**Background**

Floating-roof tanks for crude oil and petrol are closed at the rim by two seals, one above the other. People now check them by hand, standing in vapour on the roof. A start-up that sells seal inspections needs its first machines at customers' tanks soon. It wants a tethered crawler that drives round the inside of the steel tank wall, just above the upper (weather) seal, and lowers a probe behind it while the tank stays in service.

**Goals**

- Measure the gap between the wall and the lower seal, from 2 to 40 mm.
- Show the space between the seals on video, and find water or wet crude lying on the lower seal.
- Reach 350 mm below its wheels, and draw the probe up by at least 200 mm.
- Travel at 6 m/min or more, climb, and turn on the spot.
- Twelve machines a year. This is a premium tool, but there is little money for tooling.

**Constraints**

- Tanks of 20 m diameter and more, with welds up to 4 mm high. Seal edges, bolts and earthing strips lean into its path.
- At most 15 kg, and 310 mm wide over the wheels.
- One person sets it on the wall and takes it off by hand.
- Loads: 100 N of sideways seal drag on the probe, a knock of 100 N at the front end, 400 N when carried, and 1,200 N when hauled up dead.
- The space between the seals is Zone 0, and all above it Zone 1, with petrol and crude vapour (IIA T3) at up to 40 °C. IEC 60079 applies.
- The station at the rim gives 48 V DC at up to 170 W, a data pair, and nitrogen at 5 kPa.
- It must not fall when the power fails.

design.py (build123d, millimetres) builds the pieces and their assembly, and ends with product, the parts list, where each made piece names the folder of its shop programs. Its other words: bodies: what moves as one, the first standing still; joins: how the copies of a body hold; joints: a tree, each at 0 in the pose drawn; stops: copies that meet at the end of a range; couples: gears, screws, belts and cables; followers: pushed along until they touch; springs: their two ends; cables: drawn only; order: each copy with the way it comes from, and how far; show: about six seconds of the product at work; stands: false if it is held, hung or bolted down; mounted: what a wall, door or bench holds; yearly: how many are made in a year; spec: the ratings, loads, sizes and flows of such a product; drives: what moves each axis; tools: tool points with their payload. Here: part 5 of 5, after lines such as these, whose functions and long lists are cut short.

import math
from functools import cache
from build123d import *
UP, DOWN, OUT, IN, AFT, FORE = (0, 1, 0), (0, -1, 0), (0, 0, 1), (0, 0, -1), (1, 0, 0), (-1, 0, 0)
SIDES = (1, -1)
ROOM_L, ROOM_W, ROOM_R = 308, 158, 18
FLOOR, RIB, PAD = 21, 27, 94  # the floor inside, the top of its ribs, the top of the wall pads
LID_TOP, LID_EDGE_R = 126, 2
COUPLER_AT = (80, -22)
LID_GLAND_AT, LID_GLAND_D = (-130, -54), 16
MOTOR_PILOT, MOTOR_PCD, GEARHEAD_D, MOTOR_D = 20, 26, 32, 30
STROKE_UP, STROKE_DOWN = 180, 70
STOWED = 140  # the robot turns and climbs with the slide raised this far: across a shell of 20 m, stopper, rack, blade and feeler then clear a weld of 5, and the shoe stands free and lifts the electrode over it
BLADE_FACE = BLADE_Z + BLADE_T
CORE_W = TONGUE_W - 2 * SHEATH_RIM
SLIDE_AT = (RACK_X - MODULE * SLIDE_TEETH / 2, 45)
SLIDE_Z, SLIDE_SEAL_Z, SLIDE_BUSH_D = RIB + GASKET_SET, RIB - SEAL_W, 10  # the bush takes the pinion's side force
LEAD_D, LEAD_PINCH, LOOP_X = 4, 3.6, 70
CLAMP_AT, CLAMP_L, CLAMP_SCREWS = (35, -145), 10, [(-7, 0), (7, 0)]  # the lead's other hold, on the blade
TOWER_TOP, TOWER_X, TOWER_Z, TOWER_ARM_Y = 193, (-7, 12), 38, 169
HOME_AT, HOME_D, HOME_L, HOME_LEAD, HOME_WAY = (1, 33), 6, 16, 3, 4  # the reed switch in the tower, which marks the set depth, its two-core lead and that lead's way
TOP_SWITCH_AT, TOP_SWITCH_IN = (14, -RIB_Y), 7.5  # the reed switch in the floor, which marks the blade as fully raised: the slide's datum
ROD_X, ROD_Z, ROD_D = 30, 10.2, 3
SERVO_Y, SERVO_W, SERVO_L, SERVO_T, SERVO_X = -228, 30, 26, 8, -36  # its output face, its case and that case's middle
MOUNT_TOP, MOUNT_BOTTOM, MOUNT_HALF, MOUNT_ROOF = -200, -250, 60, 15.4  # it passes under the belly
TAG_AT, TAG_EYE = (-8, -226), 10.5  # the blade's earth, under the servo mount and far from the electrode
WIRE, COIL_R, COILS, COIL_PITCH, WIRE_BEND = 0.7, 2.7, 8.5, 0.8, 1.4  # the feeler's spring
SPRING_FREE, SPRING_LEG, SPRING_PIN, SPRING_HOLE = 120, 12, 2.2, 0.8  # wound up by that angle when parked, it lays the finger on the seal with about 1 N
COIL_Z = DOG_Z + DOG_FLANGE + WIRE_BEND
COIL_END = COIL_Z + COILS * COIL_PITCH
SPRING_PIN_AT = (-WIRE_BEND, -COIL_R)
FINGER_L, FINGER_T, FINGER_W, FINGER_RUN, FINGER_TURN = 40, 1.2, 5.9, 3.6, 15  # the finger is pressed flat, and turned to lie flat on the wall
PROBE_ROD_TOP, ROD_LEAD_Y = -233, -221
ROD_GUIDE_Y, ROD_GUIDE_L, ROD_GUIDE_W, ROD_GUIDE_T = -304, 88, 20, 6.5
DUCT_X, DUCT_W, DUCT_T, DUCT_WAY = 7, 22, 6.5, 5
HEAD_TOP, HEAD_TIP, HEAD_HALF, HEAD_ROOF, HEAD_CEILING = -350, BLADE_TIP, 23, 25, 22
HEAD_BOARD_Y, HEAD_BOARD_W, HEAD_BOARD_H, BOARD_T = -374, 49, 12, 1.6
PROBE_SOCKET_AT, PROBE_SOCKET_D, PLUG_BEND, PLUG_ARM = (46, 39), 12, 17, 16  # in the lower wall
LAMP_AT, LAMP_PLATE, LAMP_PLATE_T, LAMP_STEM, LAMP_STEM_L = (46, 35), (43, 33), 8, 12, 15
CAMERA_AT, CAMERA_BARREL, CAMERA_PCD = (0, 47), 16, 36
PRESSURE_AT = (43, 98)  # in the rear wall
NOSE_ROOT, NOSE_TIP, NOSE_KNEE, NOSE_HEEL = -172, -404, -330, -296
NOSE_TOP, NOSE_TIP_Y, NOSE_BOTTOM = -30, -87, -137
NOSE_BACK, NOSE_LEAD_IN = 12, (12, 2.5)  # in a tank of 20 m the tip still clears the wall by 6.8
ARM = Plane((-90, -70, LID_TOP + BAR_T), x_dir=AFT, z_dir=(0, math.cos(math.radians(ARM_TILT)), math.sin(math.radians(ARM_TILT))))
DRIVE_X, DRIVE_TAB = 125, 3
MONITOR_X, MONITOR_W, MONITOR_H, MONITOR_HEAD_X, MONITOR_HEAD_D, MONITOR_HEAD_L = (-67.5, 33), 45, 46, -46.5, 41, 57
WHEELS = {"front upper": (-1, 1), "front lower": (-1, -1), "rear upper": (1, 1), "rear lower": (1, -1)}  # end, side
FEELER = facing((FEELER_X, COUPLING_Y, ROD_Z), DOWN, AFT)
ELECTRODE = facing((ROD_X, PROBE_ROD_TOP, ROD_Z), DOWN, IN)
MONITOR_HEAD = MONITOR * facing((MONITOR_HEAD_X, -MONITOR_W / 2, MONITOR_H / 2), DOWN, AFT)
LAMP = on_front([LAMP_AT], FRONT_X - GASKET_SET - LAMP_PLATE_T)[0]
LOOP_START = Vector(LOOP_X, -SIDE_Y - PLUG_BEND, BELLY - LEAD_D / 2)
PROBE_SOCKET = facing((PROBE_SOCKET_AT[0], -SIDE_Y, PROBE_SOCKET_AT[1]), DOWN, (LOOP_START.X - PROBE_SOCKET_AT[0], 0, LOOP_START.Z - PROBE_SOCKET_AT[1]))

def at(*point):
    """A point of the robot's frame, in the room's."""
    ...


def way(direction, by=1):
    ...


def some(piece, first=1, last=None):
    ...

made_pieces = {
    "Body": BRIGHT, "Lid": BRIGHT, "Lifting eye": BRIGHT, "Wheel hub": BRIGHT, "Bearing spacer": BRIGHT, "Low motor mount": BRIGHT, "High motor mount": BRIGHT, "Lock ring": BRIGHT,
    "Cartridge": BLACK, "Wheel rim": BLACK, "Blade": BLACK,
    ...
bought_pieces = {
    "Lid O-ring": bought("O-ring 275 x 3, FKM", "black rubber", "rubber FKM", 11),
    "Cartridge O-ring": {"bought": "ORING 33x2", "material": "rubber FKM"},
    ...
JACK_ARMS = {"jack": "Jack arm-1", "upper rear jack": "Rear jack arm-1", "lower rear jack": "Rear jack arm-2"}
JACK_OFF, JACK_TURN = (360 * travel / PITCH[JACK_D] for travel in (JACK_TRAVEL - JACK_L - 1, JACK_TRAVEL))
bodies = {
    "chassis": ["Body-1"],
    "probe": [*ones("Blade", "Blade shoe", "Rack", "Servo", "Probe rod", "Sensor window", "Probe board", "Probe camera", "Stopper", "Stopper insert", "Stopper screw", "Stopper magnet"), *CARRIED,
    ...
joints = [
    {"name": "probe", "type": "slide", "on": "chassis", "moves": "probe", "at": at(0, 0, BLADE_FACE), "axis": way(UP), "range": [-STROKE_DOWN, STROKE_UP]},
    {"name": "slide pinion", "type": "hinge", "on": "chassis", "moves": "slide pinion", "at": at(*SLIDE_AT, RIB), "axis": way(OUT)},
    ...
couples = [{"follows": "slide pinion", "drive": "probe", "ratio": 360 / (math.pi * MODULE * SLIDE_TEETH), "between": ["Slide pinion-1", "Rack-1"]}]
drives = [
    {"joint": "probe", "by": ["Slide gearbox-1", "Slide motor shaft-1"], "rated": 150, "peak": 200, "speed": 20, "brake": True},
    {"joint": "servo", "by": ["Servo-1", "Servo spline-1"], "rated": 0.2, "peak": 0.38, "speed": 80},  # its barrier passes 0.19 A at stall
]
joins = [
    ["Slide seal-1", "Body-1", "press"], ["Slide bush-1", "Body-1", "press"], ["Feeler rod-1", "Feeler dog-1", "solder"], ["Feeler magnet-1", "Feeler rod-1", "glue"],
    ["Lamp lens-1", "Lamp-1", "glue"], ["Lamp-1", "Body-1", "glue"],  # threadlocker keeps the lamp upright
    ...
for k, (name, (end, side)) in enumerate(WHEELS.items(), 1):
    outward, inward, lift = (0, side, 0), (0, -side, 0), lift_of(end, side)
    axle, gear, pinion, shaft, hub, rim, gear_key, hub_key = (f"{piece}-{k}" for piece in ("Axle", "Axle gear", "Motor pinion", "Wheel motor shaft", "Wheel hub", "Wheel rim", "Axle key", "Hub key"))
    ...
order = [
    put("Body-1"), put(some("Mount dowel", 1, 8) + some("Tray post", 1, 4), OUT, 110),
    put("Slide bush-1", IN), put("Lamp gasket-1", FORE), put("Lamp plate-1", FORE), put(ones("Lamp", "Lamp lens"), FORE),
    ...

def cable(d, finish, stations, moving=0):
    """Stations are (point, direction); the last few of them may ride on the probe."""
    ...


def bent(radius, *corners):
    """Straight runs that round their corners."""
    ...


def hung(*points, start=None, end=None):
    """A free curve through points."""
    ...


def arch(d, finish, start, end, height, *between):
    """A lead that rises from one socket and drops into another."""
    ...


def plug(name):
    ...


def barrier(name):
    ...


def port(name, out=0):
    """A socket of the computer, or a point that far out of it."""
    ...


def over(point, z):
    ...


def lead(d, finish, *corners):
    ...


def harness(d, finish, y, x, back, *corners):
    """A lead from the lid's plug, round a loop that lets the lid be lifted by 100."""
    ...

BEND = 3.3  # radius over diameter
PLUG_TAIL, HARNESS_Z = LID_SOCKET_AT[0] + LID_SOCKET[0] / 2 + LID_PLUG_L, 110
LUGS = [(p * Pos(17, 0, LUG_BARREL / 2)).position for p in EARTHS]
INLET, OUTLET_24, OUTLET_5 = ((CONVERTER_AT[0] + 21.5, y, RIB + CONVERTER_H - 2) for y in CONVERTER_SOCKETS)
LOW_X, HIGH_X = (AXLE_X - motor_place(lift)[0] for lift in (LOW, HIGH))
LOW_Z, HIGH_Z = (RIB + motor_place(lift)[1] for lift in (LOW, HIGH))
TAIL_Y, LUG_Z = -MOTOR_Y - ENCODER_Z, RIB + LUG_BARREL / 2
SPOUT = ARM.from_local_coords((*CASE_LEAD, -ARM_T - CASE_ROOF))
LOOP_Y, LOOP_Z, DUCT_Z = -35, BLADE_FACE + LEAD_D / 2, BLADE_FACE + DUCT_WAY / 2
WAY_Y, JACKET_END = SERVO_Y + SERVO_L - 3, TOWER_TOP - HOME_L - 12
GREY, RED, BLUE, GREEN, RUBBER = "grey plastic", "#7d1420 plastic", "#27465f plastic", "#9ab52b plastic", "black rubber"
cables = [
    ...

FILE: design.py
    harness(4, RED, -50, 139, INLET[1], over(INLET, HARNESS_Z), INLET),
    harness(2.5, BLUE, -54.5, 143.5, -6, (80, -6, HARNESS_Z), over(port("network", 10), HARNESS_Z), port("network", 10), port("network")),
    harness(2.5, GREEN, -58.5, 147.5, 2, (88, 2, HARNESS_Z), (49, 69, HARNESS_Z), (49, 69, LUG_Z), (LUGS[0].X, 69, LUG_Z), LUGS[0]),
    lead(2.5, GREEN, plug("earth"), over(plug("earth"), 88), (-54, -62, 88), (-54, -62, LUG_Z), (LUGS[1].X, -62, LUG_Z), LUGS[1]),
    arch(4, RED, OUTLET_24, plug("supply"), 100),
    lead(3, RED, OUTLET_5, over(OUTLET_5, 52), over(port("power", 10), 66), port("power", 10), port("power")),
    lead(2.5, GREY, plug("computer"), over(plug("computer"), 90), (-53, 5, 90), port("bus", 11), port("bus")),
    arch(3, GREY, plug("link"), barrier("link"), 105),
    lead(2.5, GREY, barrier("video"), over(barrier("video"), 104), over(port("video", 13), 104), port("video", 13), port("video")),
    *[arch(4.5, RUBBER, plug(name), (end * DRIVE_X, 0, RIB + 41), 101.5) for end, name in ((1, "rear drive"), (-1, "front drive"))],
    *[arch(4, RUBBER, (end * DRIVE_X, end * 20, RIB + 44), (end * LOW_X, end * TAIL_Y, LOW_Z + MOTOR_D / 2), 109) for end in SIDES],
    *[cable(4, RUBBER, bent(BEND * 4, (end * DRIVE_X, -end * 20, RIB + 44), (end * DRIVE_X, -end * 20, 96), (end * (DRIVE_X + 3), -end * TAIL_Y, 92), (end * 108, -end * TAIL_Y, HIGH_Z), (end * (HIGH_X + MOTOR_D / 2), -end * TAIL_Y, HIGH_Z))) for end in SIDES],
    lead(3, RUBBER, plug("slide"), over(plug("slide"), 98), (-49, -57, 98), (-49, SLIDE_AT[1] - 97, SLIDE_Z + 16.5), (SLIDE_AT[0] - 17, SLIDE_AT[1] - 97, SLIDE_Z + 16.5)),
    lead(2.5, GREY, plug("top"), over(plug("top"), 93), (-49, -69, 93), (-49, -69, 48), (TOP_SWITCH_AT[0], -69, 48), (*TOP_SWITCH_AT, 48), (*TOP_SWITCH_AT, RIB - TOP_SWITCH_IN + HOME_L)),
    lead(2.5, GREY, plug("pressure"), over(plug("pressure"), 104), (102, 14, 104), (110, *PRESSURE_AT), (ROOM_L / 2 - 27, *PRESSURE_AT)),
    lead(3, GREY, port("front camera"), port("front camera", 11), over(port("front camera", 11), 103), (-146, CAMERA_AT[0], 103), (-146, CAMERA_AT[0], CAMERA_AT[1] + 11)),
    lead(HOME_LEAD, GREY, barrier("home"), over(barrier("home"), 104.5), (-47, 29, 104.5), (-50, 65.5, 104.5), (-50, 65.5, HOME_AT[1]), (HOME_AT[0], 65.5, HOME_AT[1]), (HOME_AT[0], JACKET_END, HOME_AT[1])),
    *[cable(1.2, finish, hung(*[(HOME_AT[0] + x, y, HOME_AT[1]) for y in (JACKET_END, TOWER_TOP - HOME_L)])) for x, finish in ((0.7, RED), (-0.7, BLUE))],  # its two cores, at the switch
    lead(2.5, RED, barrier("lamp"), over(barrier("lamp"), 107), (-149.5, 28, 107), (-149.5, *LAMP_AT), LAMP.position),
    cable(4, RUBBER, bent(BEND * 4, barrier("seal camera"), over(barrier("seal camera"), 113), (-138, 4, 113), (*LID_GLAND_AT, 106), (*LID_GLAND_AT, LID_TOP + 24))
          + [(Vector(-118, -52, 164), Vector(AFT)), (SPOUT + ARM.z_dir * 20, -ARM.z_dir), (SPOUT, -ARM.z_dir)]),
    lead(LEAD_D, RUBBER, barrier("probe"), over(barrier("probe"), 108), (-44, -67, 108), (53, -67, 108), (PROBE_SOCKET_AT[0], -59, PROBE_SOCKET_AT[1]), (PROBE_SOCKET * Pos(0, 0, -10)).position),
    cable(LEAD_D, RUBBER, [  # the probe lead: from its plug under the guide's lug, round a loop that rolls as the blade slides, and through its clamp
        *bent(BEND * LEAD_D, (PROBE_SOCKET * Pos(PLUG_ARM, 0, PLUG_BEND)).position, LOOP_START, (LOOP_X, LOOP_Y, LOOP_START.Z)),
        *[(Vector(p), Vector(DOWN)) for p in ((CLAMP_AT[0], LOOP_Y, LOOP_Z), (CLAMP_AT[0], CLAMP_AT[1] - CLAMP_L, LOOP_Z), (DUCT_X, MOUNT_TOP + 5, DUCT_Z), (DUCT_X, HEAD_BOARD_Y, DUCT_Z))]], moving=4),
    cable(2, RED, [(Vector(x, WAY_Y, LOOP_Z), Vector(FORE)) for x in (DUCT_X - 2, SERVO_X + SERVO_W / 2)], moving=2),  # its branches to the servo, the probe rod and the blade's earth tag
    cable(1.5, BLUE, [(Vector(p), Vector(t)) for p, t in (((DUCT_X + 2, ROD_LEAD_Y, ROD_Z), AFT), ((ROD_X - 5, ROD_LEAD_Y, ROD_Z), AFT), ((ROD_X, ROD_LEAD_Y - 5, ROD_Z), DOWN), (ELECTRODE.position, DOWN))], moving=4),
    cable(1.5, GREEN, [(Vector(x, TAG_AT[1], BLADE_FACE + 1.1), Vector(FORE)) for x in (DUCT_X - 1, TAG_AT[0] + TAG_EYE)], moving=2),
]

product = {
    "name": "Wall-climbing tank seal inspection crawler",
    "yearly": 12,
    "pieces": {**{name: {"folder": name.lower().replace(" ", "_"), **piece} for name, piece in made_pieces.items()}, **bought_pieces},
    "bodies": bodies,
    "joins": joins,
    "joints": joints,
    "stops": [*[{"joint": "probe", "at": end, "between": ["Blade-1", "Tail guide-1"]} for end in (-STROKE_DOWN, STROKE_UP)],
              *[{"joint": name, "at": JACK_TURN, "between": [*bodies[name], arm]} for name, arm in JACK_ARMS.items()]],
    "followers": [{"joint": "feeler", "between": ["Feeler dog-1", "Feeler coupling-1"], "toward": 1}],
    "springs": [{"copy": "Feeler spring-1", "from": ["probe", at(*(FEELER * Pos(-SPRING_LEG, COIL_R, COIL_END)).position)], "to": ["feeler", at(*(FEELER * Pos(*SPRING_PIN_AT, COIL_Z - WIRE_BEND - SPRING_PIN)).position)]}],
    "couples": couples,
    "drives": drives,
    "tools": [{"on": "Sensor housing-1", "at": at(0, HEAD_TIP, BLADE_FACE), "payload_kg": 0.3}],
    "cables": cables,
    "order": order,
    "show": [
        {"move": {"probe": STOWED}, "seconds": 1.2},
        {"move": {f"{name} wheel": -180 for name in WHEELS}, "seconds": 1.2},
        {"move": {"probe": 0, "servo": -FINGER_TURN}, "seconds": 1.4},
        {"light": True, "move": {"servo": 70}, "seconds": 0.7},
        {"move": {**{f"{name} wheel": -450 for name in WHEELS}, "servo": 30, "nose roller": 360, "guide wheel": 360}, "seconds": 1.8, "steady": True},
        {"move": {"servo": 0}, "seconds": 0.5},
    ],
    "stands": False,
    "mounted": some("Wall magnet", 1, 6),  # the magnets pull across a gap, and the tyres bear and roll on the tank's wall
    "spec": {
        "grams": 12000,
        "volts": 48, "watts": 170,
        "loads": [*[{"on": copy, "newtons": 1200, "way": way(UP)} for copy in ("Lifting eye-1", "Tether anchor-1")],  # a dead robot is hauled up on locked wheels
                  {"on": "Handle-1", "newtons": 400, "way": way(OUT)},
                  {"on": "Blade-1", "newtons": 100, "way": way(AFT), "at": at(-CORE_W / 2, ROD_GUIDE_Y, BLADE_FACE)},  # the seal's drag
                  {"on": "Nose-1", "newtons": 100, "way": way(UP), "at": at(NOSE_TIP + 15, NOSE_TIP_Y, NOSE_BACK + 4)}],  # a knock
        "flows": [{"of": "nitrogen", "bar": 0.05, "in": at(*COUPLER_AT, LID_TOP + 80), "out": at(*(MONITOR_HEAD * Pos(0, 0, MONITOR_HEAD_L / 2)).position), "bore": 4}],
    },
}
